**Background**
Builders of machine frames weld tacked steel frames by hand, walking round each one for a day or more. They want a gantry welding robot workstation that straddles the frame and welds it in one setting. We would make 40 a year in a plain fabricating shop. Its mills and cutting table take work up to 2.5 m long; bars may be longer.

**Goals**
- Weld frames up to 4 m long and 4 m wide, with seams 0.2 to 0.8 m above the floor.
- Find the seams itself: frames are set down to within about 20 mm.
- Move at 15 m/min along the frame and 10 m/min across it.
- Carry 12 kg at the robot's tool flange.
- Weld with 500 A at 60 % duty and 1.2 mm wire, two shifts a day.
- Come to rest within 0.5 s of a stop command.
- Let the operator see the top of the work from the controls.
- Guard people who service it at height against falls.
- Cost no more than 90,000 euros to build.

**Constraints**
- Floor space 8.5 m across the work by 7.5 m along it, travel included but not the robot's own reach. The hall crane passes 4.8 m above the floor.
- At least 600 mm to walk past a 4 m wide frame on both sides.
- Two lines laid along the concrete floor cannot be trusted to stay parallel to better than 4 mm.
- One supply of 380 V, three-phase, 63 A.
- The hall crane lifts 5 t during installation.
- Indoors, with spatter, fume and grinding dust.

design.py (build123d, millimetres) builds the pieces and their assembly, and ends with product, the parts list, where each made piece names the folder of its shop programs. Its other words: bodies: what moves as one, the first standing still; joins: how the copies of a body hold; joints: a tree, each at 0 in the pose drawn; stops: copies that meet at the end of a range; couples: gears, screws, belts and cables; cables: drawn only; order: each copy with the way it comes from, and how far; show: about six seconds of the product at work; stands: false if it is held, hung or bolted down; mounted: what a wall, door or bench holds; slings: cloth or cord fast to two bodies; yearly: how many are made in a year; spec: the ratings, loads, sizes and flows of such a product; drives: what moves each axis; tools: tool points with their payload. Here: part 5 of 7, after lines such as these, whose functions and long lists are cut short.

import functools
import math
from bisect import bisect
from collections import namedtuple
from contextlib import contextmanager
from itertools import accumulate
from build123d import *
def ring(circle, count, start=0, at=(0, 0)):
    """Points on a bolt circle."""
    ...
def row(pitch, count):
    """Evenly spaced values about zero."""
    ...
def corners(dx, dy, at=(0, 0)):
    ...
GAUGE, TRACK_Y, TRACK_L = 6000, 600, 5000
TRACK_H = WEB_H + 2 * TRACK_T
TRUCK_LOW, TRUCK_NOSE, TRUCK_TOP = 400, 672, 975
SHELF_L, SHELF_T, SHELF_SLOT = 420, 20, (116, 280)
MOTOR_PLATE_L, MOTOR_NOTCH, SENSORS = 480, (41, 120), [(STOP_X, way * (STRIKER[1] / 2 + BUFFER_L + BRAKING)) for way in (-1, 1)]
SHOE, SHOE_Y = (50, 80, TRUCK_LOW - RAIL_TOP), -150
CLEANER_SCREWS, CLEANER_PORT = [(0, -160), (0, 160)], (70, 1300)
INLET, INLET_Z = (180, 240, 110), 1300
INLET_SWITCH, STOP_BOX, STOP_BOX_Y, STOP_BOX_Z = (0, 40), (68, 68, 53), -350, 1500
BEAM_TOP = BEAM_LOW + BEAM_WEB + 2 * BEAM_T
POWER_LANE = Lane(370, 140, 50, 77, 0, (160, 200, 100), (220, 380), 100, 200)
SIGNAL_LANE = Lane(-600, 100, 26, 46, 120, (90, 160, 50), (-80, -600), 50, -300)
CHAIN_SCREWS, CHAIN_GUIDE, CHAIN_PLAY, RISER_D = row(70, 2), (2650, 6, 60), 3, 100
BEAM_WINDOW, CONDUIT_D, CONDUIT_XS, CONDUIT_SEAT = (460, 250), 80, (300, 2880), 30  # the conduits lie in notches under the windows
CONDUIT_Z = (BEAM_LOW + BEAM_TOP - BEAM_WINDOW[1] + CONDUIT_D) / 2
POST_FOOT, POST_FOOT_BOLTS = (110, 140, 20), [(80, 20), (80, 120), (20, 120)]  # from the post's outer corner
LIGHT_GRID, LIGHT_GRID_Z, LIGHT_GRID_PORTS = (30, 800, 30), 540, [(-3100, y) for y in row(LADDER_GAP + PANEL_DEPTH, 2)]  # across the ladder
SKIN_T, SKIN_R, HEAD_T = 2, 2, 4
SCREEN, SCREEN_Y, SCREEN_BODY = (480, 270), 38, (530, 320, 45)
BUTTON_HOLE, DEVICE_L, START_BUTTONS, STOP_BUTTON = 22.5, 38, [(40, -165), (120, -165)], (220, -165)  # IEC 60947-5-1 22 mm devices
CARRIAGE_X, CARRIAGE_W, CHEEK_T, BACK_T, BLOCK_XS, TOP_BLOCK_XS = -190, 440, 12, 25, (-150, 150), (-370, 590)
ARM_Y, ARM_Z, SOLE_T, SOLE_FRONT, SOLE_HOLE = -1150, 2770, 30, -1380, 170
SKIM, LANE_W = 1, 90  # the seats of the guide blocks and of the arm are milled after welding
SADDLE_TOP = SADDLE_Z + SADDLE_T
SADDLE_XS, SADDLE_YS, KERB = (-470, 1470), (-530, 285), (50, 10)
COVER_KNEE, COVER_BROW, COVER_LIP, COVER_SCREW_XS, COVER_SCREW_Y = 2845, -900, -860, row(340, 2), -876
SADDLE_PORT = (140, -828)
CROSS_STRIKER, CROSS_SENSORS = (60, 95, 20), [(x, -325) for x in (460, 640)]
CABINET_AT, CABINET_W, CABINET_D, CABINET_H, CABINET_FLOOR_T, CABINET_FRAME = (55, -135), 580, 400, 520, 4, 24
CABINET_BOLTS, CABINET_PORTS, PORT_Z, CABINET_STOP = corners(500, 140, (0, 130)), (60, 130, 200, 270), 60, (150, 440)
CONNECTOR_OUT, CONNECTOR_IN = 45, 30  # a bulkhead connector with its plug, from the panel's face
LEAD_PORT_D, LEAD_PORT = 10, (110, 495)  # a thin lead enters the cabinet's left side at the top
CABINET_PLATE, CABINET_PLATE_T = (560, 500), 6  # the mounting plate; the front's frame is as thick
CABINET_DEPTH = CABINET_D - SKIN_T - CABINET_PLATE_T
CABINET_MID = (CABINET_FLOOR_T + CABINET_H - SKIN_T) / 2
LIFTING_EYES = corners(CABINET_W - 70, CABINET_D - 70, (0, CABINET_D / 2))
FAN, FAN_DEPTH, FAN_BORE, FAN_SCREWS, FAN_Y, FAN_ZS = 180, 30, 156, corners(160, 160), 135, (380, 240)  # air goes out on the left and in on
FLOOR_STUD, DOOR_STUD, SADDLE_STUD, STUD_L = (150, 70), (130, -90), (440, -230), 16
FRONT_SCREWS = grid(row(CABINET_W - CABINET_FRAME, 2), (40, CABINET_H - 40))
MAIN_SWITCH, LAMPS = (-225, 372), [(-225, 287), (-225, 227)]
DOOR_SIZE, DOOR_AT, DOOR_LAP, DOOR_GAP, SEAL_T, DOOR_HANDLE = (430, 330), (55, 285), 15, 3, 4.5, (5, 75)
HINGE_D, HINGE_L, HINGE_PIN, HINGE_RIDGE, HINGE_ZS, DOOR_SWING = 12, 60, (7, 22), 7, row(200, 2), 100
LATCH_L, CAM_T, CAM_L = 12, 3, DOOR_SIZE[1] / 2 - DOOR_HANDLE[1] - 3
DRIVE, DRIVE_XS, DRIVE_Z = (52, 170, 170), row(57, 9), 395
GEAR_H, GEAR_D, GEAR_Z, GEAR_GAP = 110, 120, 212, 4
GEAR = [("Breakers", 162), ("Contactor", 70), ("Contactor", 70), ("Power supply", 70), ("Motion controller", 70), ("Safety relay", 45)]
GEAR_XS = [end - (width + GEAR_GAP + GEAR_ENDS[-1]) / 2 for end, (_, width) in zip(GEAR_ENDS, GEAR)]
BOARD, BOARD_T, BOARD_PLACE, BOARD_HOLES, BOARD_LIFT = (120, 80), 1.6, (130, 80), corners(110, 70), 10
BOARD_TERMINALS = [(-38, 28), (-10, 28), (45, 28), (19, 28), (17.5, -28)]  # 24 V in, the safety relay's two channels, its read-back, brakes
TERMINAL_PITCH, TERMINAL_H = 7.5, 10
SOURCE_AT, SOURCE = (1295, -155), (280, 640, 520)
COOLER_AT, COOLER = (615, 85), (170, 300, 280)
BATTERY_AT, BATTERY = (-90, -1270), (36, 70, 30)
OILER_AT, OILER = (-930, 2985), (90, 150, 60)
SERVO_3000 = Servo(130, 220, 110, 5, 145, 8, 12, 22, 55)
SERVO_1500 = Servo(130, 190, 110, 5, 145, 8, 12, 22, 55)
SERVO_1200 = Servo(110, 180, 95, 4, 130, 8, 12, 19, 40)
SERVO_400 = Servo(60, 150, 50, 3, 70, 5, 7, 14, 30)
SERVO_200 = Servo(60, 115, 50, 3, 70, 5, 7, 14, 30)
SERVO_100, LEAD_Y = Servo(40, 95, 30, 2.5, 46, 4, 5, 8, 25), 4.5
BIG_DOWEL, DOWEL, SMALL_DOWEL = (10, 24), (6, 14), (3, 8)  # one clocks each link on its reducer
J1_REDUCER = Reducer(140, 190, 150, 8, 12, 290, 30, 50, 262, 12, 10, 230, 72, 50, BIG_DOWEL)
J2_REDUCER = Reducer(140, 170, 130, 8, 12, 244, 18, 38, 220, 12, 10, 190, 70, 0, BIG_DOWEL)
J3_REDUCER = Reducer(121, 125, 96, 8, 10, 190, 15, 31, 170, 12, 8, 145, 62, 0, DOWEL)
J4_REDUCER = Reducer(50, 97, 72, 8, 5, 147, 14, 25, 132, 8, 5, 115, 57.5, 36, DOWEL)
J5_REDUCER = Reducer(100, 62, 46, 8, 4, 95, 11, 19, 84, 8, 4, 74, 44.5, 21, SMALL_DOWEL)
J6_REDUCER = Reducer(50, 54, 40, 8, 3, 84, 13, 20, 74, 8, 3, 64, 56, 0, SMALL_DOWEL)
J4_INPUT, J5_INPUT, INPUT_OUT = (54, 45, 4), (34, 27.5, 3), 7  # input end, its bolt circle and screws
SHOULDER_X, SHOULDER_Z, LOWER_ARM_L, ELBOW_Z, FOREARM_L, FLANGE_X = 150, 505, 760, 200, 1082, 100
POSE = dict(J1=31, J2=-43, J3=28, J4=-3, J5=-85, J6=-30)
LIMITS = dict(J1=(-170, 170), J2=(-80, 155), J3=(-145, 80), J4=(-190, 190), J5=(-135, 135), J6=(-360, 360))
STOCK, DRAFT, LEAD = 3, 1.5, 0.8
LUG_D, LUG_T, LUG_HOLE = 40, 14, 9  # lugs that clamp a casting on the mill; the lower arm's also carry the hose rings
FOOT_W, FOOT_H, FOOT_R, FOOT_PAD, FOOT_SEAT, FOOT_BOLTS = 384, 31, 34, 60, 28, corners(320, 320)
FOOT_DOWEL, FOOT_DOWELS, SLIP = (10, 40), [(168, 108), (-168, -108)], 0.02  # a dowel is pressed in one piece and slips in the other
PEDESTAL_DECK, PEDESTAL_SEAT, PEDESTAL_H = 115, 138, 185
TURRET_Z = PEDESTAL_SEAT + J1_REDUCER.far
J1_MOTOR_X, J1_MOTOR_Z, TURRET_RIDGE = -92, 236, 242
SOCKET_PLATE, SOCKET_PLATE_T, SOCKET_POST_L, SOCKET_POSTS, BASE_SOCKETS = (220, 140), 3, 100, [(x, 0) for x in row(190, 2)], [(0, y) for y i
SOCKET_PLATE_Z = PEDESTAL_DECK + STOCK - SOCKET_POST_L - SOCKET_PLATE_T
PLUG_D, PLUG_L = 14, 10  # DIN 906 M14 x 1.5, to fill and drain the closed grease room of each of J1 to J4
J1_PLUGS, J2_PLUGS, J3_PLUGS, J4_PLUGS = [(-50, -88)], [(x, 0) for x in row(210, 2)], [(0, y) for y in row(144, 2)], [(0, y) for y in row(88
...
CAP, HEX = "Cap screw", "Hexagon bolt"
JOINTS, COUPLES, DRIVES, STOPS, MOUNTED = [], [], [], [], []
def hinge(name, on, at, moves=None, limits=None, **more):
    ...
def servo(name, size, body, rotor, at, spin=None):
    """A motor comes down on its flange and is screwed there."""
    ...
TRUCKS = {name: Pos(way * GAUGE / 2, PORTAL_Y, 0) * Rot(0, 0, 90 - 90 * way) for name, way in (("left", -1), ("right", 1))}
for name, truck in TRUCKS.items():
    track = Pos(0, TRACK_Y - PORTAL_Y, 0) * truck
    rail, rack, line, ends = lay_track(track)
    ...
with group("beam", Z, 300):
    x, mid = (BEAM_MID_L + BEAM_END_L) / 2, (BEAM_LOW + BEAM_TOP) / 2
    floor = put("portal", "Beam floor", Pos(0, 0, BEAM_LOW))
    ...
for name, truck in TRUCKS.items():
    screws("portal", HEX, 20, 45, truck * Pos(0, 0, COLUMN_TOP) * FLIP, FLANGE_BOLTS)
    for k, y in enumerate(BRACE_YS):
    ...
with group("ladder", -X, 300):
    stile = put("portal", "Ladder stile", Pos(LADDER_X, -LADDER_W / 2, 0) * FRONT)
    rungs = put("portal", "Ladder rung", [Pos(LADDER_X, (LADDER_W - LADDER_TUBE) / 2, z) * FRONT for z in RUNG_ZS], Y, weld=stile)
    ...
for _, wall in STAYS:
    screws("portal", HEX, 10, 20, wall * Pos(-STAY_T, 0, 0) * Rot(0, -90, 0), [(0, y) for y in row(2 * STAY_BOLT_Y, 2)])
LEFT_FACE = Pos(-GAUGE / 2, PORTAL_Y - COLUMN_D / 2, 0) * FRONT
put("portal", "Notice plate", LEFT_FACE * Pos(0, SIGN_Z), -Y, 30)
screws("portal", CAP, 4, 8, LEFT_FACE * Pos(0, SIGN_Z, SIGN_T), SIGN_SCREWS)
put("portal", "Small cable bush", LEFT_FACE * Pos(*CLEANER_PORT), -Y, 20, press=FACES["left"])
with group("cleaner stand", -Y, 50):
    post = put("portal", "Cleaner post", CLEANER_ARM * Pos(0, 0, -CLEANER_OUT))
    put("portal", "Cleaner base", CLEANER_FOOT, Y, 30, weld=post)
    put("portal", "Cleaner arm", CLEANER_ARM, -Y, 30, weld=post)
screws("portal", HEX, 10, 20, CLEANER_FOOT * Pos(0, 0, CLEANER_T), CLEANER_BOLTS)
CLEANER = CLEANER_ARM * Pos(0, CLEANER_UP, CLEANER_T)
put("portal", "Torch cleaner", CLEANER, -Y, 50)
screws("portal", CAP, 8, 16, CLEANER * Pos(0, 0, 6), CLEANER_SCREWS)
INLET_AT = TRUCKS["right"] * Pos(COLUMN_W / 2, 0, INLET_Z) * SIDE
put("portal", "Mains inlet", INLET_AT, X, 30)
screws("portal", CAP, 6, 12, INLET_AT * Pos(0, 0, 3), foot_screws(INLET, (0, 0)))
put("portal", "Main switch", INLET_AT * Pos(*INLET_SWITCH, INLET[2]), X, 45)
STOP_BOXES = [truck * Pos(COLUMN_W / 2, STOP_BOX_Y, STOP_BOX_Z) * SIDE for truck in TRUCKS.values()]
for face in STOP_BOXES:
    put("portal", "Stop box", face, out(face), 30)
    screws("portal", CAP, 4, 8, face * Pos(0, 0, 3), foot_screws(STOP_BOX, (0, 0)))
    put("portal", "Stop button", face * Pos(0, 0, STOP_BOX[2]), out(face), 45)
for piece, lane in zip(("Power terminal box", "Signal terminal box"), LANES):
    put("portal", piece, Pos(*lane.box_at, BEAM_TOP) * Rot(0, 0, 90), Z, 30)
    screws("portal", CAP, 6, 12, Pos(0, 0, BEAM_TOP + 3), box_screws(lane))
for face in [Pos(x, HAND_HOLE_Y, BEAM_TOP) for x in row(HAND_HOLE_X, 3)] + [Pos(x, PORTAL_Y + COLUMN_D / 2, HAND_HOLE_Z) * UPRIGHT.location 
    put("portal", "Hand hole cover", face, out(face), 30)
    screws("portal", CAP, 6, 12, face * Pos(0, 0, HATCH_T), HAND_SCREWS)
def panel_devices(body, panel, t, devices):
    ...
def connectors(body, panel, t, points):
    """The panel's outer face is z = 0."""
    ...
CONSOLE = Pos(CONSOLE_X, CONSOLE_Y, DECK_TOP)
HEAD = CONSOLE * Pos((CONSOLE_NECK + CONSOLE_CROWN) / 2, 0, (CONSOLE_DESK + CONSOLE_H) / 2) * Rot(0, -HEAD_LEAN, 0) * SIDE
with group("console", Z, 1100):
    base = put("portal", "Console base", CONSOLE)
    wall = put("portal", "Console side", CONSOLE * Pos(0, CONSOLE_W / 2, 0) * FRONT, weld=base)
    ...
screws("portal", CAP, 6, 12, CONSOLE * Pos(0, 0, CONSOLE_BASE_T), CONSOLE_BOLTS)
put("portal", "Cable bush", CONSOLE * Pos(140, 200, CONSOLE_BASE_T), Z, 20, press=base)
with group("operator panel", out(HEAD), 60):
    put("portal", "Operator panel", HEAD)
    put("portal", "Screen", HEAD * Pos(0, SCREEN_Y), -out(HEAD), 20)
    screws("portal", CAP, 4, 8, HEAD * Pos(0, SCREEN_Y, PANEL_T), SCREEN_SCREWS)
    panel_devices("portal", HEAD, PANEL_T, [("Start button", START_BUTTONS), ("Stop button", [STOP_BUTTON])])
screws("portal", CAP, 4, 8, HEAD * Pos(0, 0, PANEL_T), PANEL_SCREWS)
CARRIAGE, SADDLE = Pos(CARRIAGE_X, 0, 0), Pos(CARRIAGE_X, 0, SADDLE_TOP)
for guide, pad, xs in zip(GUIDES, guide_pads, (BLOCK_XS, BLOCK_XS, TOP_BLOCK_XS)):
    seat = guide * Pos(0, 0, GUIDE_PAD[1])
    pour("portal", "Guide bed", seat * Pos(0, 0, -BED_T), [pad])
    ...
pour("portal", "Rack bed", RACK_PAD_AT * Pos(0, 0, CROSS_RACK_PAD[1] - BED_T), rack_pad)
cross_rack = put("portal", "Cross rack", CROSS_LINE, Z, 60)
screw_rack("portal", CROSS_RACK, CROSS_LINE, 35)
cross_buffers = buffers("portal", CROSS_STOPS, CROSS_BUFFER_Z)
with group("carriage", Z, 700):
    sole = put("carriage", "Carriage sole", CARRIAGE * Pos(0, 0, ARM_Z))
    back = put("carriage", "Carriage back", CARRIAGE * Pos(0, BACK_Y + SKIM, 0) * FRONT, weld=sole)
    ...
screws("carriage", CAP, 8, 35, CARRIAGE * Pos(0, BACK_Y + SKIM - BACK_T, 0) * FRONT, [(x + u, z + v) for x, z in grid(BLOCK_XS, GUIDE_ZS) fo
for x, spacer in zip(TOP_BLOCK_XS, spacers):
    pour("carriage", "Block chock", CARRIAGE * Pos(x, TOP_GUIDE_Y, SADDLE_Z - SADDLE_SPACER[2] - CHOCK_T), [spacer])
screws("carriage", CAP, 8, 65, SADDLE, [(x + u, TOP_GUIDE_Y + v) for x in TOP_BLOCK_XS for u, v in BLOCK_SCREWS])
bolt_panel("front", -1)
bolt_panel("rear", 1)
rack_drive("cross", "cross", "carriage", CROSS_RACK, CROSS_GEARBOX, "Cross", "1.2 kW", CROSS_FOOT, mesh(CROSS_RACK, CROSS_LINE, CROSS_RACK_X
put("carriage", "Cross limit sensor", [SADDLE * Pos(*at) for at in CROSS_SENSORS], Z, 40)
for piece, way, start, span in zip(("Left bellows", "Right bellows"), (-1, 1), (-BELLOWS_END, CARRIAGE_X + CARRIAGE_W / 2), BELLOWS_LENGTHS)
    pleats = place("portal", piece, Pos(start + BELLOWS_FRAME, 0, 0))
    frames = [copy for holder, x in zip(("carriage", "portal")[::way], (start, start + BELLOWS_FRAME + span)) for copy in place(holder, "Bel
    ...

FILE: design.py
for piece, (line, _, lane) in (("Left cable chain", LEFT_CHAIN), ("Right cable chain", RIGHT_CHAIN)):
    ORDER.append({"put": place("portal", piece, Pos(0, lane.y, 0) * FRONT), "in_place": "threaded"})  # unrolled along the deck; its links are drawn as one
    for holder, ((x, z), (beyond, _)) in (("portal", line[:2]), ("carriage", line[:-3:-1])):
        screws(holder, CAP, 6, 12, Pos(x + math.copysign(20, beyond - x), lane.y, z - lane.h / 2 + 4), [(0, y) for y in CHAIN_SCREWS])

# The arm is built from the turret out, then hung under the carriage. Its screws take thread locker.
# Its flanges and covers are sealed with liquid gasket, and the harness is potted in its bush; neither is drawn
BASE = Plane((CARRIAGE_X, ARM_Y, ARM_Z + SKIM), x_dir=-Y, z_dir=-Z).location
TURRET = BASE * Rot(0, 0, POSE["J1"])
LOWER_ARM = TURRET * Pos(SHOULDER_X, 0, SHOULDER_Z) * Rot(0, POSE["J2"], 0)
ELBOW = LOWER_ARM * Pos(0, 0, LOWER_ARM_L) * Rot(0, POSE["J3"], 0)
FOREARM = ELBOW * Pos(0, 0, ELBOW_Z) * Rot(POSE["J4"], 0, 0)
FORK_AT = FOREARM * Pos(FOREARM_L, 0, 0)
WRIST = FORK_AT * Rot(0, POSE["J5"], 0)
FLANGE = WRIST * Rot(POSE["J6"], 0, 0)
TOOL = FLANGE * Pos(FLANGE_X, 0, 0) * UPRIGHT.location


def ahead(frame, x, z=0, way=1):
    """A place on a frame's x axis, looking forward or back."""
    return frame * side((x, 0, z), (way, 0, 0)).location


def arm_joint(name, on, moves, at, motor, rated, peak, speed):
    hinge(name, on, at, moves, [limit - POSE[name] for limit in LIMITS[name]])
    DRIVES.append({"joint": name, "by": [*motor[0], *motor[1]], "rated": rated, "peak": peak, "speed": speed, "brake": True})


def reducer(name, unit, holder, at, driven, out_at, spinner, in_at, length, way=-1):
    """Case, output and input go in together, and the case's flange is screwed down from the output's side (way -1) or from behind."""
    case, gear = place(holder, f"{name} reducer", at), place(spinner, f"{name} reducer input", in_at)
    output = place(driven, f"{name} reducer output", out_at)
    bring(case + output + gear, out(at) * way, 170)
    screws(holder, CAP, unit.screw, length, at * (Pos(0, 0, unit.near) * FLIP if way < 0 else Pos(0, 0, unit.far)), flange_ring(unit))
    if way < 0:
        dowels(driven, unit.dowel, out_at * FLIP, output_dowel(unit), output)
    return case if name in ("J1", "J3") else output, gear  # at these two joints the case turns and the output is held


def reduction(name, unit, spinner, slow, gear, sense=-1):
    COUPLES.append({"follows": spinner, "drive": name, "ratio": sense * unit.ratio, "between": gear + slow, "unit": True})


def dowels(body, size, face, points, into):
    """Pressed half way into the piece behind that face."""
    put(body, "Dowel" if size == DOWEL else "Dowel {}x{}".format(*size), [face * Pos(x, y, -size[1] / 2) for x, y in points], out(face), size[1], press=into)


def plugs(body, face, points):
    put(body, "Grease plug", [face * Pos(x, y) for x, y in points], out(face), PLUG_L + 5)


def stop_pins(body, face, points):
    return put(body, "Stop pin", [face * Pos(x, y) for x, y in points], out(face), STOP_STUD_L + 5)


def drum_joint(name, unit, drum, holder, frame, driven, link, kw, size, length):
    """A cycloidal reducer from one side of a drum, and its motor from the other."""
    seat = frame * about_y(0, 0, drum.back) * Rot(0, 0, 180)
    slow, gear = reducer(name, unit, holder, frame * about_y(0, 0, drum.out), driven, link * about_y(0, 0, drum.out), f"{name} rotor", seat, length)
    motor = servo(kw, size, holder, f"{name} rotor", seat)
    join("press", gear, motor[1])
    reduction(name, unit, f"{name} rotor", slow, gear)
    return motor


dowels("carriage", FOOT_DOWEL, BASE, FOOT_DOWELS, sole)

with group("arm", -Z, 60):
    put("turret", "Turret", TURRET)
    J1_SEAT = TURRET * Pos(J1_MOTOR_X, 0, J1_MOTOR_Z) * Rot(0, 0, -90)
    slow, gear = reducer("J1", J1_REDUCER, "turret", TURRET * Pos(0, 0, PEDESTAL_SEAT), "carriage", BASE * Pos(0, 0, PEDESTAL_SEAT), "J1 rotor", J1_SEAT, 35)
    motor = servo("3 kW", SERVO_3000, "turret", "J1 rotor", J1_SEAT)
    join("press", gear, motor[1])
    reduction("J1", J1_REDUCER, "J1 rotor", slow, gear, 1)
    arm_joint("J1", "carriage", "turret", BASE, motor, 1070, 2700, 170)
    plugs("turret", TURRET * Pos(0, 0, J1_MOTOR_Z), J1_PLUGS)
    stop_pins("turret", TURRET * Pos(0, 0, TURRET_Z) * FLIP, [(0, J1_STOP_R)])
    put("carriage", "Pedestal", BASE, Z, 80)
    screws("carriage", CAP, 12, 40, BASE * Pos(0, 0, PEDESTAL_DECK + STOCK) * FLIP, output_ring(J1_REDUCER))
    J1_STOP_AT, SOCKETS = BASE * J1_STOP_FACE, BASE * Pos(0, 0, SOCKET_PLATE_Z) * FLIP
    put("carriage", "Turret stop", J1_STOP_AT, out(J1_STOP_AT), 30)
    screws("carriage", CAP, 10, 50, J1_STOP_AT * Pos(0, 0, J1_STOP[2]), J1_STOP_SCREWS)
    put("carriage", "Socket post", [SOCKETS * Pos(x, y, -SOCKET_PLATE_T - SOCKET_POST_L) for x, y in SOCKET_POSTS], Z, 20)
    with group("base sockets", Z, 60):
        put("carriage", "Socket plate", SOCKETS * Pos(0, 0, -SOCKET_PLATE_T))
        connectors("carriage", SOCKETS, SOCKET_PLATE_T, BASE_SOCKETS)
    screws("carriage", CAP, 6, 12, SOCKETS, SOCKET_POSTS)

    SHOULDER = TURRET * Pos(SHOULDER_X, 0, SHOULDER_Z)
    motor = drum_joint("J2", J2_REDUCER, J2_DRUM, "turret", SHOULDER, "lower arm", LOWER_ARM, "3 kW", SERVO_3000, 40)
    arm_joint("J2", "turret", "lower arm", SHOULDER * about_y(0, 0), motor, 1070, 2700, 170)
    plugs("turret", SHOULDER * about_y(0, 0, J2_DRUM.back), J2_PLUGS)
    stop_pins("turret", TURRET * Pos(0, J2_DRUM.rim, 0) * FRONT, J2_STOPS)
    put("lower arm", "Lower arm", LOWER_ARM, out(TURRET, -Y), 40)
    stop_pins("lower arm", LOWER_ARM * about_y(0, J3_STOP_Z, J3_DRUM.out), [(0, 0)])
    screws("lower arm", CAP, 12, 45, LOWER_ARM * about_y(0, 0, ARM_HUBS[0].seat) * FLIP, output_ring(J2_REDUCER))
    put("lower arm", "Hose ring", [LOWER_ARM * Pos(x, ARM_PARTING - LUG_T / 2, z) * FRONT for x, z in ARM_LUGS], out(TURRET, -Y), 60)
    screws("lower arm", CAP, 8, 25, LOWER_ARM * about_y(0, 0, ARM_PARTING + LUG_T / 2), [(x, -z) for x, z in ARM_LUGS])

    with group("elbow", out(TURRET, Y), 40):
        elbow = put("elbow", "Elbow", ELBOW)
        motor = drum_joint("J3", J3_REDUCER, J3_DRUM, "elbow", ELBOW, "lower arm", LOWER_ARM * Pos(0, 0, LOWER_ARM_L), "1.2 kW", SERVO_1200, 35)
        arm_joint("J3", "lower arm", "elbow", ELBOW * about_y(0, 0), motor, 370, 1030, 200)
        plugs("elbow", ELBOW * about_y(0, 0, J3_DRUM.back), J3_PLUGS)
    screws("lower arm", CAP, 10, 40, LOWER_ARM * about_y(0, LOWER_ARM_L, ARM_HUBS[1].seat) * FLIP, output_ring(J3_REDUCER))

    J4_AT, FORWARD = ahead(ELBOW, J4_OUT, ELBOW_Z, -1), out(ELBOW, X)
    slow, generator = reducer("J4", J4_REDUCER, "elbow", J4_AT, "forearm", ahead(FOREARM, J4_OUT, 0, -1), "J4 input", J4_AT, 20)
    J4_WHEEL_AT = ahead(ELBOW, J4_GEAR_X, ELBOW_Z)
    wheel = put("J4 input", "Forearm wheel", J4_WHEEL_AT, -FORWARD, 110)
    screws("J4 input", CAP, 4, 12, J4_WHEEL_AT * Pos(0, 0, J4_WHEEL_L - J4_WHEEL_WEB) * FLIP, ring(J4_INPUT[1], 6))
    put("J4 input", "Shaft seal", J4_WHEEL_AT * Pos(0, 0, C), -FORWARD, 20, press=wheel)
    hinge("J4 input", "elbow", J4_WHEEL_AT)
    reduction("J4", J4_REDUCER, "J4 input", slow, generator)
    J4_PLATE, J4_SEAT, half_tooth = ahead(ELBOW, BARREL_BACK, ELBOW_Z, -1), ahead(ELBOW, FEEDER_FACE, ELBOW_Z - J4_MOTOR_DROP, -1), 180 / J4_PINION_TEETH
    dowels("elbow", DOWEL, J4_PLATE, J4_PLATE_DOWELS, elbow)
    with group("forearm drive", -FORWARD, 180):
        cover = put("elbow", "Elbow plate", J4_PLATE)
        guard = put("elbow", "Cable guard", ahead(ELBOW, FEEDER_FACE, ELBOW_Z), -FORWARD, 180)
        join("glue", guard, cover)  # retaining compound
        put("elbow", "Harness bush", ahead(ELBOW, FEEDER_FACE, ELBOW_Z, -1), -FORWARD, 20, press=guard)
        motor = servo("400 W", SERVO_400, "elbow", "J4 rotor", J4_SEAT * Rot(0, 0, 90), J4_SEAT * Rot(0, 0, -half_tooth))
        pinion = put("J4 rotor", "Forearm pinion", ahead(ELBOW, J4_GEAR_X, ELBOW_Z - J4_MOTOR_DROP) * Rot(0, 0, half_tooth), FORWARD, 30, press=motor[1])
    COUPLES.append({"follows": "J4 rotor", "drive": "J4 input", "ratio": J4_WHEEL_TEETH / J4_PINION_TEETH, "between": pinion + wheel})
    arm_joint("J4", "elbow", "forearm", ahead(ELBOW, 0, ELBOW_Z), motor, 76, 216, 350)
    screws("elbow", CAP, 5, 20, J4_PLATE * Pos(0, 0, J4_PLATE_T), J4_PLATE_SCREWS[2:])
    plugs("elbow", J4_PLATE * Pos(0, 0, J4_PLATE_T), J4_PLUGS)
    bracket = put("elbow", "Feeder bracket", ELBOW * Pos(0, 0, ELBOW_Z) * FRONT, -FORWARD, 30)
    put("elbow", "Feeder bush", ELBOW * Pos(FEEDER_FACE - FEEDER_T, WIRE_Y, ELBOW_Z + FEEDER_SHELF - FEEDER[2] / 2) * SIDE * FLIP, -FORWARD, 20, press=bracket)
    screws("elbow", CAP, 5, 25, J4_PLATE * Pos(0, 0, J4_PLATE_T + FEEDER_T), J4_PLATE_SCREWS[:2])
    FEEDER_AT = ELBOW * Pos(FEEDER_X, 0, ELBOW_Z + FEEDER_SHELF)
    put("elbow", "Wire feeder", FEEDER_AT, -FORWARD, 200)
    screws("elbow", CAP, 6, 16, FEEDER_AT * Pos(0, 0, FEEDER_T), FEEDER_SCREWS)

    hub = put("forearm", "Forearm hub", ahead(FOREARM, J4_OUT), FORWARD, 20)
    screws("forearm", CAP, 5, 16, ahead(FOREARM, J4_OUT + HUB_T / 2), output_ring(J4_REDUCER))
    dowels("forearm", DOWEL, ahead(FOREARM, TUBE_START), ROOT_DOWEL, hub)
    put("forearm", "Forearm", ahead(FOREARM, TUBE_START), FORWARD, 20)
    screws_from_both_sides("forearm", CAP, 6, 25, ahead(FOREARM, TUBE_START + TUBE_FLANGE_T), ring(ROOT_CIRCLE, TUBE_SCREWS), 150)
    with group("fork", FORWARD, 20):
        dowels("forearm", DOWEL, ahead(FORK_AT, -FORK_L, 0, -1), mirrored(NOSE_DOWEL), put("forearm", "Fork", FORK_AT))
    screws_from_both_sides("forearm", CAP, 6, 25, ahead(FORK_AT, -FORK_L - TUBE_FLANGE_T, 0, -1), ring(NOSE_CIRCLE, TUBE_SCREWS), 150)

    ACROSS, J5_AT = out(FORK_AT, Y), FORK_AT * about_y(0, 0, J5_OUT)
    with group("wrist", FORWARD, 150):
        wrist = put("wrist", "Wrist", WRIST)
        dowels("wrist", J5_REDUCER.dowel, WRIST * about_y(0, 0, J5_OUT), output_dowel(J5_REDUCER), wrist)
    slow, generator = reducer("J5", J5_REDUCER, "forearm", J5_AT, "wrist", WRIST * about_y(0, 0, J5_OUT), "J5 input", J5_AT, 16, 1)
    screws("wrist", CAP, 4, 20, WRIST * about_y(0, 0, J5_OUT - WRIST_WEB) * FLIP, output_ring(J5_REDUCER))
    trunnion = put("wrist", "Trunnion", WRIST * Pos(0, -J5_OUT, 0) * FRONT, -ACROSS, 50, press=wrist)
    BEARING_AT = FORK_AT * Pos(0, PIN_SIDE + BEARING_SINK, 0) * FRONT
    outer, inner = place("forearm", "Wrist bearing outer ring", BEARING_AT), place("wrist", "Wrist bearing inner ring", BEARING_AT)
    bring(outer + inner, -ACROSS, 20)
    join("press", inner, trunnion)
    hinge("J5 input", "forearm", J5_AT)
    reduction("J5", J5_REDUCER, "J5 input", slow, generator)
    driven = put("J5 input", "Wrist pulley", FORK_AT * about_y(0, 0, BELT_Y), ACROSS, 20)
    screws("J5 input", CAP, 3, 12, FORK_AT * about_y(0, 0, BELT_Y + BELT_W / 2 + 1.5), ring(J5_INPUT[1], 6))
    J5_SEAT = FORK_AT * Pos(J5_MOTOR_X, BELT_SIDE, 0) * FRONT
    with group("wrist drive", ACROSS, 130):
        put("forearm", "Wrist motor plate", FORK_AT * about_y(J5_MOTOR_X, 0, BELT_SIDE))
        motor = servo("200 W", SERVO_200, "forearm", "J5 rotor", J5_SEAT * Rot(0, 0, 180), J5_SEAT)
        driver = put("J5 rotor", "Motor pulley", FORK_AT * about_y(J5_MOTOR_X, 0, BELT_Y), ACROSS, 20, press=motor[1])
    benches[-1].append({"put": place("forearm", "Wrist belt", FORK_AT * about_y(J5_MOTOR_X / 2, 0, BELT_Y)), "in_place": "wound"})  # an endless belt, worked over the flanges while the motor is slack
    screws("forearm", CAP, 5, 16, FORK_AT * about_y(J5_MOTOR_X, 0, BELT_SIDE + J5_PLATE_T), J5_PLATE_SCREWS)
    COUPLES.append({"follows": "J5 rotor", "drive": "J5 input", "between": driver + driven, "belt": "Wrist belt-1"})
    arm_joint("J5", "forearm", "wrist", FORK_AT * about_y(0, 0), motor, 40, 82, 350)
    WRIST_PLUG_AT = FORK_AT * Pos(WRIST_PLUG_X, PIN_SIDE, 0) * FRONT
    put("forearm", "Wrist connector", WRIST_PLUG_AT, -ACROSS, 20)
    screws("forearm", CAP, 4, 8, WRIST_PLUG_AT * Pos(0, 0, 3), foot_screws(WRIST_PLUG, (0, 0)))

    J6_AT, TOWARD = ahead(WRIST, J6_OUT, 0, -1), out(WRIST, X)
    J6_SEAT = J6_AT * Pos(0, 0, J6_REDUCER.length) * Rot(0, 0, -90)
    with group("flange drive", TOWARD, 170):
        slow, gear = place("flange", "J6 reducer output", ahead(FLANGE, J6_OUT, 0, -1)), place("J6 rotor", "J6 reducer input", J6_SEAT)
        bring(place("wrist", "J6 reducer", J6_AT) + slow + gear, TOWARD, 50)
        motor = servo("100 W", SERVO_100, "wrist", "J6 rotor", J6_SEAT)
    screws("wrist", CAP, 3, 12, J6_AT * Pos(0, 0, J6_REDUCER.near) * FLIP, flange_ring(J6_REDUCER))
    dowels("flange", J6_REDUCER.dowel, ahead(FLANGE, J6_OUT), output_dowel(J6_REDUCER), slow)
    join("press", gear, motor[1])
    reduction("J6", J6_REDUCER, "J6 rotor", slow, gear, 1)
    arm_joint("J6", "wrist", "flange", ahead(WRIST, 0), motor, 12.8, 34, 540)
    for piece, cheek in (("Belt cover", FORK_AT * about_y(0, 0, BELT_SIDE)), ("Cable cover", FORK_AT * Pos(0, PIN_SIDE, 0) * FRONT)):
        put("forearm", piece, cheek, out(cheek), 50)
        screws("forearm", CAP, 4, 25, cheek * Pos(0, 0, 14), SIDE_COVER_SCREWS)
    flange = put("flange", "Tool flange", ahead(FLANGE, J6_OUT), TOWARD, 20)
    screws("flange", CAP, 3, 12, ahead(FLANGE, FLANGE_X - 5), output_ring(J6_REDUCER))
    put("flange", "Dowel", ahead(FLANGE, FLANGE_X - 8, TOOL_CIRCLE / 2), TOWARD, 20, press=flange)
screws_from_both_sides("carriage", CAP, 16, 55, BASE * Pos(0, 0, FOOT_SEAT), FOOT_BOLTS, 400)

# Welding equipment
put("flange", "Torch bracket", TOOL, TOWARD, 20)
INSULATOR, MOUNT = (ahead(FLANGE, FLANGE_X + BRACKET_T + x) for x in (0, INSULATOR_T))
screws("flange", CAP, 6, 16, INSULATOR, ring(TOOL_CIRCLE, 4, 45))
put("flange", "Torch insulator", INSULATOR, TOWARD, 30)
screws("flange", CAP, 6, 16, INSULATOR * Pos(0, 0, INSULATOR_T / 2), ring(MOUNT_CIRCLE, 4))
put("flange", "Torch mount", MOUNT, TOWARD, 30)
screws("flange", CAP, 6, 20, MOUNT * Pos(0, 0, 8), ring(MOUNT_CIRCLE, 4, 45))
FINDER_AT = TOOL * Plane((-BRACKET_OUT - BRACKET_T / 2, FINDER_X, 0), x_dir=Z, z_dir=-X).location
put("flange", "Seam finder", FINDER_AT, out(FINDER_AT), 30)
screws("flange", CAP, 5, 12, FINDER_AT * Pos(0, 0, -BRACKET_T) * FLIP, FINDER_SCREWS)
TORCH = MOUNT * TORCH_CLAMP * FRONT
put("flange", "Torch", TORCH, out(TORCH, Y), TORCH_STEM + 5)
SPOOL_AT, SPOOL_SEAT, OUTWARD = TURRET * about_y(*SPOOL_AXIS, SPOOL_Y), TURRET * Pos(0, 0, J1_MOTOR_Z), out(TURRET, Y)
WIRE_OFF = TURRET * Pos(SPOOL_AXIS[0], SPOOL_Y, SPOOL_AXIS[1]) * Rot(0, -WIRE_LEAN, 0) * Pos(SPOOL_WIRE_D / 2, 0, 0)
COUPLING = WIRE_OFF * Pos(0, 0, WIRE_FREE)
with group("spool stand", -Z, 30):
    foot = put("turret", "Spool foot", SPOOL_SEAT)
    stand = put("turret", "Spool arm", TURRET * Pos(0, SPOOL_ARM_Y + SPOOL_T, 0) * FRONT, -Z, 30, weld=foot)
    put("turret", "Spool post", COUPLING * Pos(0, 0, -SPOOL_POST[2]), OUTWARD, 30, weld=stand)
    put("turret", "Conduit coupling", COUPLING, out(COUPLING), 20)
    axle, hub = place("turret", "Spool axle", SPOOL_AT), place("spool", "Spool hub", SPOOL_AT)
    bring(axle + hub, OUTWARD, 40)
    put("turret", "Nut M20", SPOOL_AT * Pos(0, 0, HUB_BACK - SPOOL_T) * FLIP, -OUTWARD, 30)
    put("turret", "Hose ring", SPOOL_SEAT * Pos(*SPOOL_RING, SPOOL_T), -Z, 30)
    screws("turret", CAP, 8, 20, SPOOL_SEAT * FLIP, mirrored([SPOOL_RING]))
screws("turret", CAP, 10, 25, SPOOL_SEAT * Pos(0, 0, SPOOL_T), SPOOL_SCREWS)
put("spool", "Wire spool", SPOOL_AT, OUTWARD, 140)
put("spool", "Spool nut", SPOOL_AT * Pos(0, 0, SPOOL_W / 2), OUTWARD, 30)
hinge("spool", "turret", SPOOL_AT, holds_by=hub + axle)
for piece, size, at in (("Welding source", SOURCE, SOURCE_AT), ("Torch cooler", COOLER, COOLER_AT)):
    put("carriage", piece, SADDLE * Pos(*at), Z, 100)
    screws("carriage", CAP, 6, 12, SADDLE * Pos(0, 0, 3), foot_screws(size, at))
BATTERY_FOOT = CARRIAGE * Pos(*BATTERY_AT, ARM_Z + SOLE_T)
put("carriage", "Encoder battery", BATTERY_FOOT, -Y, 200)
screws("carriage", CAP, 4, 8, BATTERY_FOOT * Pos(0, 0, 3), foot_screws(BATTERY, (0, 0)))
OILER_FACE = CARRIAGE * Pos(CARRIAGE_W / 2, *OILER_AT) * SIDE
put("carriage", "Lubricator", OILER_FACE, X, 30)
screws("carriage", CAP, 6, 12, OILER_FACE * Pos(0, 0, 3), foot_screws(OILER, (0, 0)))

CABINET = SADDLE * Pos(*CABINET_AT)
FACE, WALL = CABINET * FRONT, CABINET * Pos(0, CABINET_DEPTH, 0) * FRONT
CABINET_SIDES = {way: CABINET * Pos(way * CABINET_W / 2, 0, 0) * Rot(0, 0, 90 - 90 * way) * SIDE for way in (-1, 1)}
with group("cabinet", Z, 100):
    floor = put("carriage", "Cabinet floor", CABINET)
    shell = put("carriage", "Cabinet shell", CABINET * Pos(0, 0, CABINET_MID), weld=floor)
    put("carriage", "Cabinet plate", WALL * Pos(0, 0, -CABINET_PLATE_T), -Y, 500, weld=shell)
    put("carriage", "Earth stud", CABINET * Pos(*FLOOR_STUD, CABINET_FLOOR_T), Z, 20, weld=floor)
    frame = put("carriage", "Cabinet frame", FACE * Pos(0, 0, -CABINET_PLATE_T), -Y, weld=floor + shell)
    put("carriage", "Cabinet roof", CABINET * Pos(0, 0, CABINET_H - SKIN_T), weld=shell + frame)
    put("carriage", "Lifting eye", [CABINET * Pos(x, y, CABINET_H) for x, y in LIFTING_EYES], Z, 20)
    put("carriage", "Nut M8", [CABINET * Pos(x, y, CABINET_H - SKIN_T) * FLIP for x, y in LIFTING_EYES], -Z, 20)
    for (way, outside), piece, z in zip(CABINET_SIDES.items(), ("Outlet filter", "Filter fan"), FAN_ZS):
        benches[-1].append({"put": place("carriage", piece, outside * Pos(way * FAN_Y, z, -SKIN_T) * FLIP), "path": [[-way * 80, 0, 0], [0, -300, 0]]})
        screws("carriage", CAP, 4, 8, outside * Pos(way * FAN_Y, z), FAN_SCREWS)
        connectors("carriage", outside, SKIN_T, [(way * y, PORT_Z) for y in CABINET_PORTS])
    for piece, size, xs, z in (("Servo drive", DRIVE, DRIVE_XS, DRIVE_Z), *((piece, gear_size(width), [x], GEAR_Z) for (piece, width), x in zip(GEAR, GEAR_XS))):
        put("carriage", piece, [WALL * Pos(x, z) for x in xs], -Y, CABINET_D)
        screws("carriage", CAP, 4, 8, WALL * Pos(0, 0, 3), [p for x in xs for p in wall_screws(size, x, z)])
    BOARD_AT = WALL * Pos(*BOARD_PLACE, BOARD_LIFT)
    put("carriage", "Board pillar", [BOARD_AT * Pos(x, y, -BOARD_LIFT) for x, y in BOARD_HOLES], -Y, 10)
    put("carriage", "Stop board", BOARD_AT, -Y, CABINET_D)
    screws("carriage", CAP, 3, 6, BOARD_AT * Pos(0, 0, BOARD_T), BOARD_HOLES)
    STOP_WALL = CABINET_SIDES[1] * Pos(0, 0, -SKIN_T)
    panel_devices("carriage", STOP_WALL, SKIN_T, [("Stop button", [CABINET_STOP])])
    BATTERY_GLAND = CABINET_SIDES[-1] * Pos(-LEAD_PORT[0], LEAD_PORT[1])
    put("carriage", "Lead bush", BATTERY_GLAND, -X, 20, press=shell)
screws("carriage", CAP, 8, 16, CABINET * Pos(0, 0, CABINET_FLOOR_T), CABINET_BOLTS, Z * 70, Y * -300)
DOOR = FACE * Pos(*DOOR_AT, SKIN_T + DOOR_GAP)
HINGES = [FACE * Pos(DOOR_AT[0] + DOOR_SIZE[0] / 2 + HINGE_RIDGE, DOOR_AT[1] + z, SKIN_T + HINGE_RIDGE) * Rot(-90, 0, 0) for z in HINGE_ZS]
LATCH = DOOR * Pos(*DOOR_HANDLE, SKIN_T)
with group("cabinet front", -Y, 60):
    front = put("carriage", "Cabinet front", FACE)
    put("carriage", "Hinge pin half", [at * Rot(0, 0, 90) for at in HINGES], -Y, 20, weld=front)
    panel_devices("carriage", FACE, SKIN_T, [("Main switch", [MAIN_SWITCH]), ("Pilot lamp", LAMPS)])
    with group("cabinet door", Z, HINGE_PIN[1] + 2, Y * -100):
        door = put("door", "Cabinet door", DOOR)
        put("door", "Hinge socket half", [at * Rot(0, 0, 180) for at in HINGES], X, 20, weld=door)
        put("door", "Earth stud", DOOR * Pos(*DOOR_STUD) * FLIP, Y, 20, weld=door)
        join("glue", put("door", "Door seal", DOOR * Pos(0, 0, -SEAL_T), Y, 20), door)
    barrel, handle = place("door", "Latch barrel", LATCH), place("latch", "Door handle", LATCH)
    bring(barrel + handle, -Y, 20)
    put("door", "Device collar", LATCH * Pos(0, 0, -SKIN_T), Y, 20)
    put("latch", "Latch cam", LATCH, Y, 10)
    screws("latch", CAP, 5, 12, LATCH * Pos(0, 0, -LATCH_L - 0.2 - CAM_T) * FLIP, [(0, 0)])
screws("carriage", CAP, 4, 8, FACE * Pos(0, 0, SKIN_T), FRONT_SCREWS)
hinge("door", "carriage", HINGES[0], limits=[0, DOOR_SWING], after={"latch": 90}, holds_by="hand", lifts_off=True)
hinge("latch", "door", LATCH, limits=[0, 90], holds_by=handle + barrel)
put("carriage", "Carriage cover", CARRIAGE * SIDE, Z - Y, 100)
screws("carriage", CAP, 6, 12, CARRIAGE * Pos(0, SOLE_FRONT - SKIN_T, ARM_Z + SOLE_T / 2) * FRONT, [(x, 0) for x in COVER_SCREW_XS])
screws("carriage", CAP, 6, 12, SADDLE * Pos(0, COVER_SCREW_Y, SKIN_T), [(x, 0) for x in COVER_SCREW_XS])

put("ground", "Floor plate", Pos(0, 0, 0), -Y, 4500)
put("ground", "Workpiece", Pos(*WORK_AT, WORK_PLATE_T) * Rot(0, 0, WORK_TURN), -Y, 4500)
join("rests", ["Workpiece-1"], ["Floor plate-1"])


# ---- Cables. A way is a list of corners, each on the body that holds it.
# Rails:
#   380 V, three phases and earth, 62 A at 41 kVA: from the inlet's isolator and 63 A fuses, four sheathed cores of 16 mm2 go through the right column, the beam and the left chain to the cabinet's main switch and two contactors in series.
#     Behind them, each on its breaker: the welding source (50 A, 10 mm2), which feeds the cooler and the wire feeder, and the nine drives (25 A, 4 mm2 from drive to drive). Before them: the power supply (6 A).
#     Earth: the inlet's stud on the column, the cabinet's floor stud, and from there the door and the saddle; drives, motors and source by a core in their cables.
#   24 V, 20 A, from the power supply: motion controller (1 A), drives (3 A), safety relay, stop board, nine brakes (6 A in all), screen (2 A), torch cleaner (2 A), fan, seam finder, light grid, lubricator, sensors, lamps.
#   3.6 V, from the battery on the carriage's sole, by way of the drives: all nine encoders while the mains are off.
#   Welding, 500 A at 60 % duty: source, sleeve, feeder, torch cable, torch, work, floor plate, bond, right rail, earth shoe, two leads of 50 mm2, source. Torch, wire drive, spool and shoe are insulated from the machine.
# Drives, from the left: J1, J2 (27 A peak, 2.5 mm2), J3 (11 A peak, 1.5 mm2), J4, J5, J6 (8 A peak at most, 0.75 mm2), left and right travel (14 A peak, 1.5 mm2), cross (11 A peak, 1.5 mm2).
#   Each motor has a power cable with a pair for its brake, and an encoder cable, both to its own drive. The drives hang on the controller's fieldbus.
# Inputs of the controller: a limit sensor for each end of each truck and of the carriage, the torch's collision switch, the seam finder, the cleaner, the lubricator; the start buttons go through the screen.
#   The portal is squared on the two trucks' front sensors.
# Stop: four buttons (console, both columns, cabinet) and the light grid at the ladder's head open the safety relay's two channels. The arc ends, and the drives brake to rest in 0.3 s and hold.
#   Then both relays of the stop board drop and the brakes close; 0.2 s later both contactors open and the drives' torque is taken off.
#   Relays and contactors are read back, and the stop is reset only at the console. The drives' safe limits keep the arm out of the operator's deck.
# Shielding gas goes from the inlet to the source's valve and on in the sleeve; air from the inlet to the cleaner. The shop's trailing lines end at the inlet.
# Cable ties, the chains' separators and the lubricator's oil lines are left out
CABLES = []


def on(body, frame, *points):
    return [(body, (frame * Pos(*point)).position) for point in points]


def beside(way, u, v=0, across=Z):
    """The way of a cable that lies u and v off the middle of a bundle."""
    runs = [(b - a).normalized() for (_, a), (_, b) in zip(way, way[1:])]
    right = runs[0].cross(across).normalized()
    off, moved = right * u + right.cross(runs[0]) * v, []
    for (holder, point), into, onward in zip(way, runs[:1] + runs, runs + runs[-1:]):
        off -= into * (off.dot(into + onward) / into.dot(into + onward))
        moved.append((holder, point + off))
        off -= onward * off.dot(onward)
    return moved


def slack(way):
    """A free loop: its corners are cut twice over, so that it hangs in a curve."""
    for _ in range(2):
        way = [way[0], *((holder, point + (other - point) / 4) for before, (holder, point), after in zip(way, way[1:], way[2:]) for _, other in (before, after)), way[-1]]
    return way


def cable(d, way, radius=0, finish="black rubber"):
    """Rounds the corners of a way, as widely as its straights allow."""
    runs = [b - a for (_, a), (_, b) in zip(way, way[1:])]
    backs = [0, *((radius or 5 * d) * math.tan(math.radians(a.get_angle(b)) / 2) for a, b in zip(runs, runs[1:])), 0]
    room = [min(1, 0.96 * run.length / (a + b + 0.01)) for run, a, b in zip(runs, backs, backs[1:])]
    through = [(*way[0], runs[0])]
    for k, (holder, point) in enumerate(way[1:-1]):
        back = max(backs[k + 1] * min(room[k:k + 2]), 0.5)
        through += [(holder, point - runs[k].normalized() * back, runs[k]), (holder, point + runs[k + 1].normalized() * back, runs[k + 1])]
    through.append((*way[-1], runs[-1]))
    CABLES.append({"d": d, "finish": finish, "through": [[holder, [round(v, 1) for v in point], [round(v, 4) for v in run.normalized()]] for holder, point, run in through]})


def motor_plug(body, piece, copy, size, encoder, *lead):
    """The last corners before a motor's power or encoder socket; lead: (x, y) beside that socket."""
    x, z = size.frame / 2 + (5 if size.frame < 100 else 24), (0.89 if encoder else 0.66) * size.length
    return on(body, PLACES[piece][copy], *[(x + u, v, z) for u, v in (*lead, (0, 0))])

def terminal(size, x, z, upper, depth, u, v):
    """From a unit's upper or lower terminal block toward the door, until that depth behind it; u and v: the place on the block."""
    return on("carriage", WALL, *[(x + u, z + (1 if upper else -1) * size[1] / 4 + v, height) for height in (size[2] + 10, CABINET_DEPTH - depth)])


def drive(number, upper, depth, u=0, v=0):
    return terminal(DRIVE, DRIVE_XS[number], DRIVE_Z, upper, depth, u, v)


def gear(number, upper, depth, u=0, v=0):
    return terminal(gear_size(GEAR[number][1]), GEAR_XS[number], GEAR_Z, upper, depth, u, v)


def plugged(panel, at, inside, reach=60):
    """From the inner or the outer face of a bulkhead connector, straight away from it."""
    return on("carriage", panel * Pos(*at), *[(0, 0, -CONNECTOR_IN - away if inside else CONNECTOR_OUT + away) for away in (0, reach)])


def port(way, number, pin, inside, reach=60):
    """A connector in the cabinet's left or right side; they are counted from the front."""
    return plugged(CABINET_SIDES[way], (way * (CABINET_PORTS[number] + pin[0]), PORT_Z + pin[1]), inside, reach)


def in_chain(chain, across):
    """From the carriage's end of a cable chain to its terminal box."""
    line, _, lane = chain
    end = lane.box_at[0] + math.copysign(lane.box[1] / 2, lane.fixed - lane.box_at[0])
    return [("carriage" if k < 2 else "portal", Vector(x, lane.y + across, z)) for k, (x, z) in enumerate([*line[:0:-1], (end, line[0][1])])]


def in_conduit(lane, way):
    """From under a lane's terminal box, along the beam to the left or the right."""
    return on("portal", Pos(0, 0, CONDUIT_Z), (*lane.box_at, BEAM_TOP - CONDUIT_Z), (*lane.box_at, 170), (way * (CONDUIT_XS[0] - 130), lane.conduit, 0), (way * GAUGE / 2, lane.conduit, 0))


def down_column(lane, way, z):
    return in_conduit(lane, way) + on("portal", Pos(way * GAUGE / 2, lane.conduit, 0), (0, 0, z))


def from_above(way, z):
    """A way with one more corner, plumb over its first."""
    return [("portal", Vector(way[0][1].X, way[0][1].Y, z)), *way]


def collar(body, panel, at, *lead):
    return on(body, panel * Pos(*at, -DEVICE_L), *lead, (0, 0, 0))


BREAKERS, FIRST_CONTACTOR, SECOND_CONTACTOR, SUPPLY, CONTROLLER, RELAY = range(len(GEAR))
BLACK_CABLE, GREY_CABLE, EARTH_CABLE = "black rubber", "grey rubber", "green rubber"
UPPER, LOWER, INSIDE, OUTSIDE = True, False, True, False
POWER_BUNDLE = ring(50, 8)

# Mains and earth
TO_INLET = down_column(POWER_LANE, 1, INLET_Z + 250) + on("portal", INLET_AT, (0, 0, -160), (0, 0, 0))
FLOOR_EARTH = CABINET * Pos(*FLOOR_STUD, CABINET_FLOOR_T + 11)
for k, pin in enumerate(corners(12, 12)):
    finish, across, lead = BLACK_CABLE if k else EARTH_CABLE, 10 * k - 55, port(1, 3, pin, OUTSIDE, 50 + 9 * (3 - k))
    cable(8, beside(TO_INLET, *POWER_BUNDLE[k], Y), finish=finish)
    cable(8, lead + on("carriage", SADDLE, (440 + 9 * k, POWER_LANE.y + across, POWER_HIGH - SADDLE_TOP)) + in_chain(LEFT_CHAIN, across), POWER_R, finish)
    if k:
        u, v = ring(11, 3)[k - 1]
        cable(8, port(1, 3, pin, INSIDE) + on("carriage", FACE * Pos(*MAIN_SWITCH, -DEVICE_L), (u + 200, v - 240, -90), (u, v, -75), (u, v, 0)))
        cable(8, on("carriage", FACE * Pos(*MAIN_SWITCH, -DEVICE_L), (-u, -v, 0), (-u, -v, -45)) + gear(FIRST_CONTACTOR, UPPER, 150, 11 * k - 22, 10)[::-1])
        cable(8, gear(FIRST_CONTACTOR, LOWER, 215, 11 * k - 22, 10) + gear(SECOND_CONTACTOR, UPPER, 215, 11 * k - 22, 10)[::-1])
        cable(8, gear(SECOND_CONTACTOR, LOWER, 200 - 9 * k, 11 * k - 22, -10) + gear(BREAKERS, LOWER, 200 - 9 * k, 40 - 11 * k, -10)[::-1])
    else:
        cable(8, port(1, 3, pin, INSIDE) + on("carriage", FLOOR_EARTH, (0, 60, 0), (0, 3, 0)), finish=finish)
cable(5, on("carriage", FLOOR_EARTH, (-3, 0, 0), (-60, 0, 0), (20, 40, 130)) + on("door", DOOR * Pos(*DOOR_STUD), (90, 0, -90), (0, 0, -70), (0, 0, -STUD_L)), finish=EARTH_CABLE)
cable(5, on("carriage", FLOOR_EARTH, (3, 0, 0), (30, 0, 0)) + port(1, 1, (-14, -5), INSIDE, 35)[::-1], finish=EARTH_CABLE)
cable(5, port(1, 1, (-14, -5), OUTSIDE, 50) + on("carriage", SADDLE * Pos(*SADDLE_STUD), (0, 60, 11), (0, 3, 11)), finish=EARTH_CABLE)

# Gas, air, and the welding current's return
SOURCE_FACE, SOURCE_SIDE = SADDLE * Pos(SOURCE_AT[0], SOURCE_AT[1] - SOURCE[1] / 2 - 18, 90), SADDLE * Pos(SOURCE_AT[0] - SOURCE[0] / 2, SOURCE_AT[1], 0)
TO_CLEANER = on("portal", LEFT_FACE * Pos(*CLEANER_PORT), (0, 0, -100), (0, 0, 200))
AIR_LOOP = on("portal", LEFT_FACE * Pos(*CLEANER_PORT), (-180, -10, 250), (-190, 115, 250)) + on("portal", CLEANER, (-65, -110, 105))
cable(10, beside(TO_INLET, *POWER_BUNDLE[4], Y))
cable(10, on("carriage", SOURCE_SIDE * Pos(70, SOURCE[1] / 2, 70), (0, 0, 0), (0, 75, 0), (-390, 75, 0)) + on("carriage", SADDLE, (700, POWER_LANE.y + 20, POWER_HIGH - SADDLE_TOP)) + in_chain(LEFT_CHAIN, 20), POWER_R)
cable(8, beside(TO_INLET[:2:-1] + down_column(POWER_LANE, -1, CLEANER_PORT[1] + 250)[3:], 11, 0, Y) + beside(TO_CLEANER, 4) + AIR_LOOP, 55, "red rubber")
for k, u in enumerate((-8, 8)):
    cable(13.5, on("carriage", SOURCE_FACE * Pos(70, 0, u), (0, 0, 0), (0, -70, 0), (92, -70, 0)) + on("carriage", SADDLE * Pos(0, 0, 30 + u), (SADDLE_XS[1] - 13, -400, 0), (SADDLE_XS[1] - 13, 245, 0), (880, 245, 35))
          + on("carriage", SADDLE, (720, POWER_LANE.y + 44 + u, POWER_HIGH - SADDLE_TOP)) + in_chain(LEFT_CHAIN, 44 + u), POWER_R)
    cable(13.5, beside(down_column(POWER_LANE, 1, 1200), *POWER_BUNDLE[5 + k], Y) + from_above(on("right float", TRUCKS["right"] * Pos(u, SHOE_Y, TRUCK_LOW - SHOE[2] / 2), (0, -140, 0), (0, -SHOE[0] / 2, 0)), 850))
cable(20, on("ground", Pos(GAUGE / 2, TRACK_Y + TRACK_L / 2, 0), (0, 0, TRACK_H + 60), (0, 120, TRACK_H + 60), (-100, 120, 11)) + on("ground", Pos(*WORK_PLATE[2]), (200, 130, 11), (-40, -30, WORK_PLATE_T + 13)))

# In the cabinet
cable(6, gear(FIRST_CONTACTOR, UPPER, 225, 0, -10) + gear(BREAKERS, LOWER, 225, -25, 10)[::-1])
cable(6, gear(BREAKERS, UPPER, 190, 30, -8) + gear(SUPPLY, UPPER, 190, -10, -8)[::-1])
cable(10, gear(BREAKERS, UPPER, 165, 0, 8) + drive(0, LOWER, 165, -7, 20)[::-1])
for k in range(len(DRIVE_XS) - 1):  # from drive to drive: the mains; 24 V, the brakes' supply, the battery and the two stop channels; the fieldbus
    for d, block_of, heights, finish in ((10, LOWER, (0, 20), BLACK_CABLE), (8, UPPER, (-10, 2), GREY_CABLE), (5, UPPER, (14, 23), GREY_CABLE)):
        cable(d, drive(k, block_of, 175, -7, heights[k % 2]) + drive(k + 1, block_of, 175, 7, heights[k % 2])[::-1], finish=finish)
BOARD_LEADS = [on("carriage", BOARD_AT * Pos(x - math.copysign(TERMINAL_PITCH / 2, y), y), (0, 0, BOARD_T + TERMINAL_H), (0, 0, 150)) for x, y in BOARD_TERMINALS]
FAN_LEAD = on("carriage", CABINET * Pos(CABINET_W / 2 - SKIN_T - FAN_DEPTH, FAN_Y - 70, FAN_ZS[1] - 60), (0, 0, 0), (-60, 0, 0))
for d, one, other in (
        (6, gear(SUPPLY, LOWER, 232, -10, -12), BOARD_LEADS[0]), (6, BOARD_LEADS[4], drive(8, UPPER, 100, -7, -10)),  # the brakes' supply
        (6, gear(SUPPLY, UPPER, 150, 0, 10), drive(0, UPPER, 150, 7, 2)), (5, gear(SUPPLY, UPPER, 230, 10, 10), gear(CONTROLLER, UPPER, 230, -10, 10)), (5, gear(SUPPLY, UPPER, 215, 10, -8), gear(RELAY, UPPER, 215, -6, -12)),
        (4, gear(SUPPLY, LOWER, 200, 10, 12), FAN_LEAD), *((4, gear(SUPPLY, LOWER, 110, u, 12), collar("carriage", FACE, at, (0, 0, -50))[::-1]) for at, u in zip(LAMPS, (0, -10))),
        (5, gear(CONTROLLER, UPPER, 160, 0, 10), drive(0, UPPER, 160, 7, 23)), (5, gear(CONTROLLER, UPPER, 230, 10, 10), gear(RELAY, UPPER, 230, -6, 12)),
        (6, gear(RELAY, UPPER, 170, 6, 12), drive(8, UPPER, 170, 7, -10)),  # safe stop and torque off
        *((5, gear(RELAY, UPPER, 200 - 12 * k, u, 0), gear(FIRST_CONTACTOR + k, LOWER, 200 - 12 * k, 0, 0)) for k, u in enumerate((6, -6))),  # each contactor's coil and mirror contact
        *((5, gear(RELAY, LOWER, 232, u, v), lead) for (u, v), lead in zip(((-6, -12), (6, -12), (-6, 0)), BOARD_LEADS[1:4])),
        (5, gear(RELAY, UPPER, 150, 6, -12), collar("carriage", STOP_WALL, CABINET_STOP, (0, 0, -40))[::-1])):
    cable(d, one + other[::-1], finish=GREY_CABLE)

# On the saddle
cable(20, gear(BREAKERS, UPPER, 120, -28) + port(1, 1, (6, 0), INSIDE, 100)[::-1])
cable(20, port(1, 1, (6, 0), OUTSIDE, 90) + on("carriage", SOURCE_SIDE, (-675, 15, 30), (0, 15, 30)))
for d, z, finish in ((8, 60, BLACK_CABLE), (10, 80, "blue rubber"), (10, 100, "red rubber")):  # the cooler's supply, its water, and the water's return
    cable(d, on("carriage", SOURCE_SIDE, (0, 240, z), (-100, 240, z), (-230, 240, z - 50)) + on("carriage", SADDLE * Pos(COOLER_AT[0] + COOLER[0] / 2, COOLER_AT[1], z), (100, 0, 0), (0, 0, 0)), 200, finish)
SADDLE_CABLES = [  # diameter, from where in the cabinet, and to where
    (5, gear(CONTROLLER, LOWER, 190, 10, -12), on("carriage", SOURCE_SIDE, (-700, -40, 22), (0, -40, 22))), (5, gear(RELAY, LOWER, 190, 6, 0), on("carriage", SOURCE_SIDE, (-700, -47, 16), (0, -47, 16))),
    *((d, drive(8, encoder, 140 - 12 * encoder, 0, -22), motor_plug("carriage", "Servo 1.2 kW", 0, SERVO_1200, encoder, (110, 70), (60 + 20 * encoder, 0))) for encoder, d in enumerate((10, 6))),
    *((4, gear(CONTROLLER, LOWER, 180, u, -12), on("carriage", SADDLE * Pos(*at), (0, 50, 80), (0, 0, 80), (0, 0, 30))) for at, u in zip(CROSS_SENSORS, (0, -10))),
    (5, gear(CONTROLLER, LOWER, 170, 10, 0), on("carriage", SADDLE, (400, -200, 3), (90, -480, 3), (90, -680, 3), (240, -740, 3), (250, -880, 3)) + on("carriage", OILER_FACE, (20, 160, 30), (20, OILER[1] / 2, 30)))]
for k, ((d, start, end), pin) in enumerate(zip(SADDLE_CABLES, ring(26, len(SADDLE_CABLES)))):
    cable(d, start + port(1, 0, pin, INSIDE)[::-1], finish=GREY_CABLE if d < 6 else BLACK_CABLE)
    cable(d, port(1, 0, pin, OUTSIDE, 50 + pin[0]) + end, finish=GREY_CABLE if d < 6 else BLACK_CABLE)

# Through the chains to their terminal boxes, and from there to the trucks, the columns, the ladder and the console
for copy, (way, name) in enumerate(zip((-1, 1), TRUCKS)):
    pin, across = (7 * way, 0), 6 * way - 5
    cable(10, drive(6 + copy, LOWER, 140, 0, -22) + port(1, 2, pin, INSIDE)[::-1])
    cable(10, port(1, 2, pin, OUTSIDE, 100 - 6 * way) + on("carriage", SADDLE, (490 - 6 * way, POWER_LANE.y + across, POWER_HIGH - SADDLE_TOP)) + in_chain(LEFT_CHAIN, across), POWER_R)
    cable(10, beside(down_column(POWER_LANE, way, 1200), *(POWER_BUNDLE[7] if copy else (0, 0)), Y) + from_above(motor_plug(f"{name} float", "Servo 1.5 kW", copy, SERVO_1500, 0, (75, 0)), 900))
SIGNALS = [(6, drive(6, UPPER, 120, 0, -22)), (6, drive(7, UPPER, 120, 0, -22)), (6, gear(CONTROLLER, LOWER, 160, 0, 0)), (6, gear(CONTROLLER, LOWER, 150, -10, 0)),  # two encoders, the trucks' sensors, the cleaner
           (6, gear(CONTROLLER, UPPER, 140, -10, -8)), (6, gear(SUPPLY, LOWER, 140, 0, -12)), (6, gear(RELAY, LOWER, 130, -6, 12)), (6, gear(RELAY, LOWER, 120, 6, 12))]  # the screen, 24 V, the stop buttons, the light grid
for k, ((d, start), across) in enumerate(zip(SIGNALS, row(-9, len(SIGNALS)))):
    number, pin = k // 4, corners(10, 10)[k % 4]
    cable(d, start + port(-1, number, pin, INSIDE)[::-1], finish=GREY_CABLE)
    cable(d, port(-1, number, pin, OUTSIDE, 35 + 7 * k) + on("carriage", SADDLE, (-315 - 7 * k, -300, 3), (-315 - 7 * k, SIGNAL_LANE.y + across, 3), (0, SIGNAL_LANE.y + across, SIGNAL_HIGH - SADDLE_TOP)) + in_chain(RIGHT_CHAIN, across)[1:], SIGNAL_R)
TO_CONSOLE = on("portal", Pos(GAUGE / 2, 0, 0), (130, -400, 800), (130, -400, 370), (130, -1330, 370)) + on("portal", CONSOLE, (140, 200, -200), (140, 200, 300), (30, 200, 600))
for copy, (way, (name, truck)) in enumerate(zip((-1, 1), TRUCKS.items())):
    ends = [(6, 1200, from_above(motor_plug(f"{name} float", "Servo 1.5 kW", copy, SERVO_1500, 1, (95, 0)), 900)), (5, STOP_BOX_Z + 80, on("portal", STOP_BOXES[copy], (0, 0, -90), (0, 0, STOP_BOX[2] - DEVICE_L))),
            *((4, 1200, from_above(on(f"{name} float", truck * Pos(*at, TRUCK_LOW + SHELF_T), (0, 0, 30)), 900)) for at in SENSORS)]
    if copy:
        ends += [(6, 1200, beside(TO_CONSOLE, -4, 0, X) + on("portal", HEAD * Pos(150, SCREEN_Y - SCREEN_BODY[1] / 2), (0, -50, -30), (0, 0, -30))), (5, 1200, beside(TO_CONSOLE, 4, 0, X) + collar("portal", HEAD, STOP_BUTTON, (0, -20, -50)))]
    else:
        ends += [(6, CLEANER_PORT[1] + 250, beside(TO_CLEANER, -4) + on("portal", CLEANER, (30, -190, 60), (30, -135, 60)))]
        ends += [(5, 0, on("portal", Pos(x, y, BEAM_TOP), (0, 0, -150), (0, 0, 60), (-93, 0, 110), (-93, 0, POST_FOOT[2] + LIGHT_GRID_Z - LIGHT_GRID[1] / 2))) for x, y in LIGHT_GRID_PORTS]
    for (d, z, end), (u, v) in zip(ends, ring(16, len(ends), 0, (12 * way, 0))):
        cable(d, beside(down_column(SIGNAL_LANE, way, z) if z else in_conduit(SIGNAL_LANE, way), u, v, Y) + end, finish=GREY_CABLE)
for at in START_BUTTONS:
    cable(4, collar("portal", HEAD, at, (0, 0, -35))[::-1] + on("portal", HEAD, (at[0], -80, -70), (at[0], -60, -SCREEN_BODY[2])), finish=GREY_CABLE)

# Two cables join the cabinet to the sockets in the arm's foot; the battery's lead goes down with them
TO_FOOT = on("carriage", SADDLE, (-400, -100, 20), (-400, -680, 20), (-280, -750, 90), (-SADDLE_PORT[0], SADDLE_PORT[1], 90), (-SADDLE_PORT[0], SADDLE_PORT[1], -250))
for d, number, u, at in ((24, 3, 8, BASE_SOCKETS[0]), (14, 2, -12, BASE_SOCKETS[1])):
    cable(d, port(-1, number, (0, 0), OUTSIDE, 120 + u) + beside(TO_FOOT, u) + plugged(SOCKETS, at, OUTSIDE, 190)[::-1])
cable(4, drive(0, UPPER, 180, -7, 2) + on("carriage", BATTERY_GLAND, (0, 0, -50), (0, 0, 45), (30, -130, 95), (120, -460, 135)) + beside(TO_FOOT, -3, 14)[1:] + on("carriage", BATTERY_FOOT, (0, 100, 160), (0, 0, 80), (0, 0, BATTERY[2])), 30)
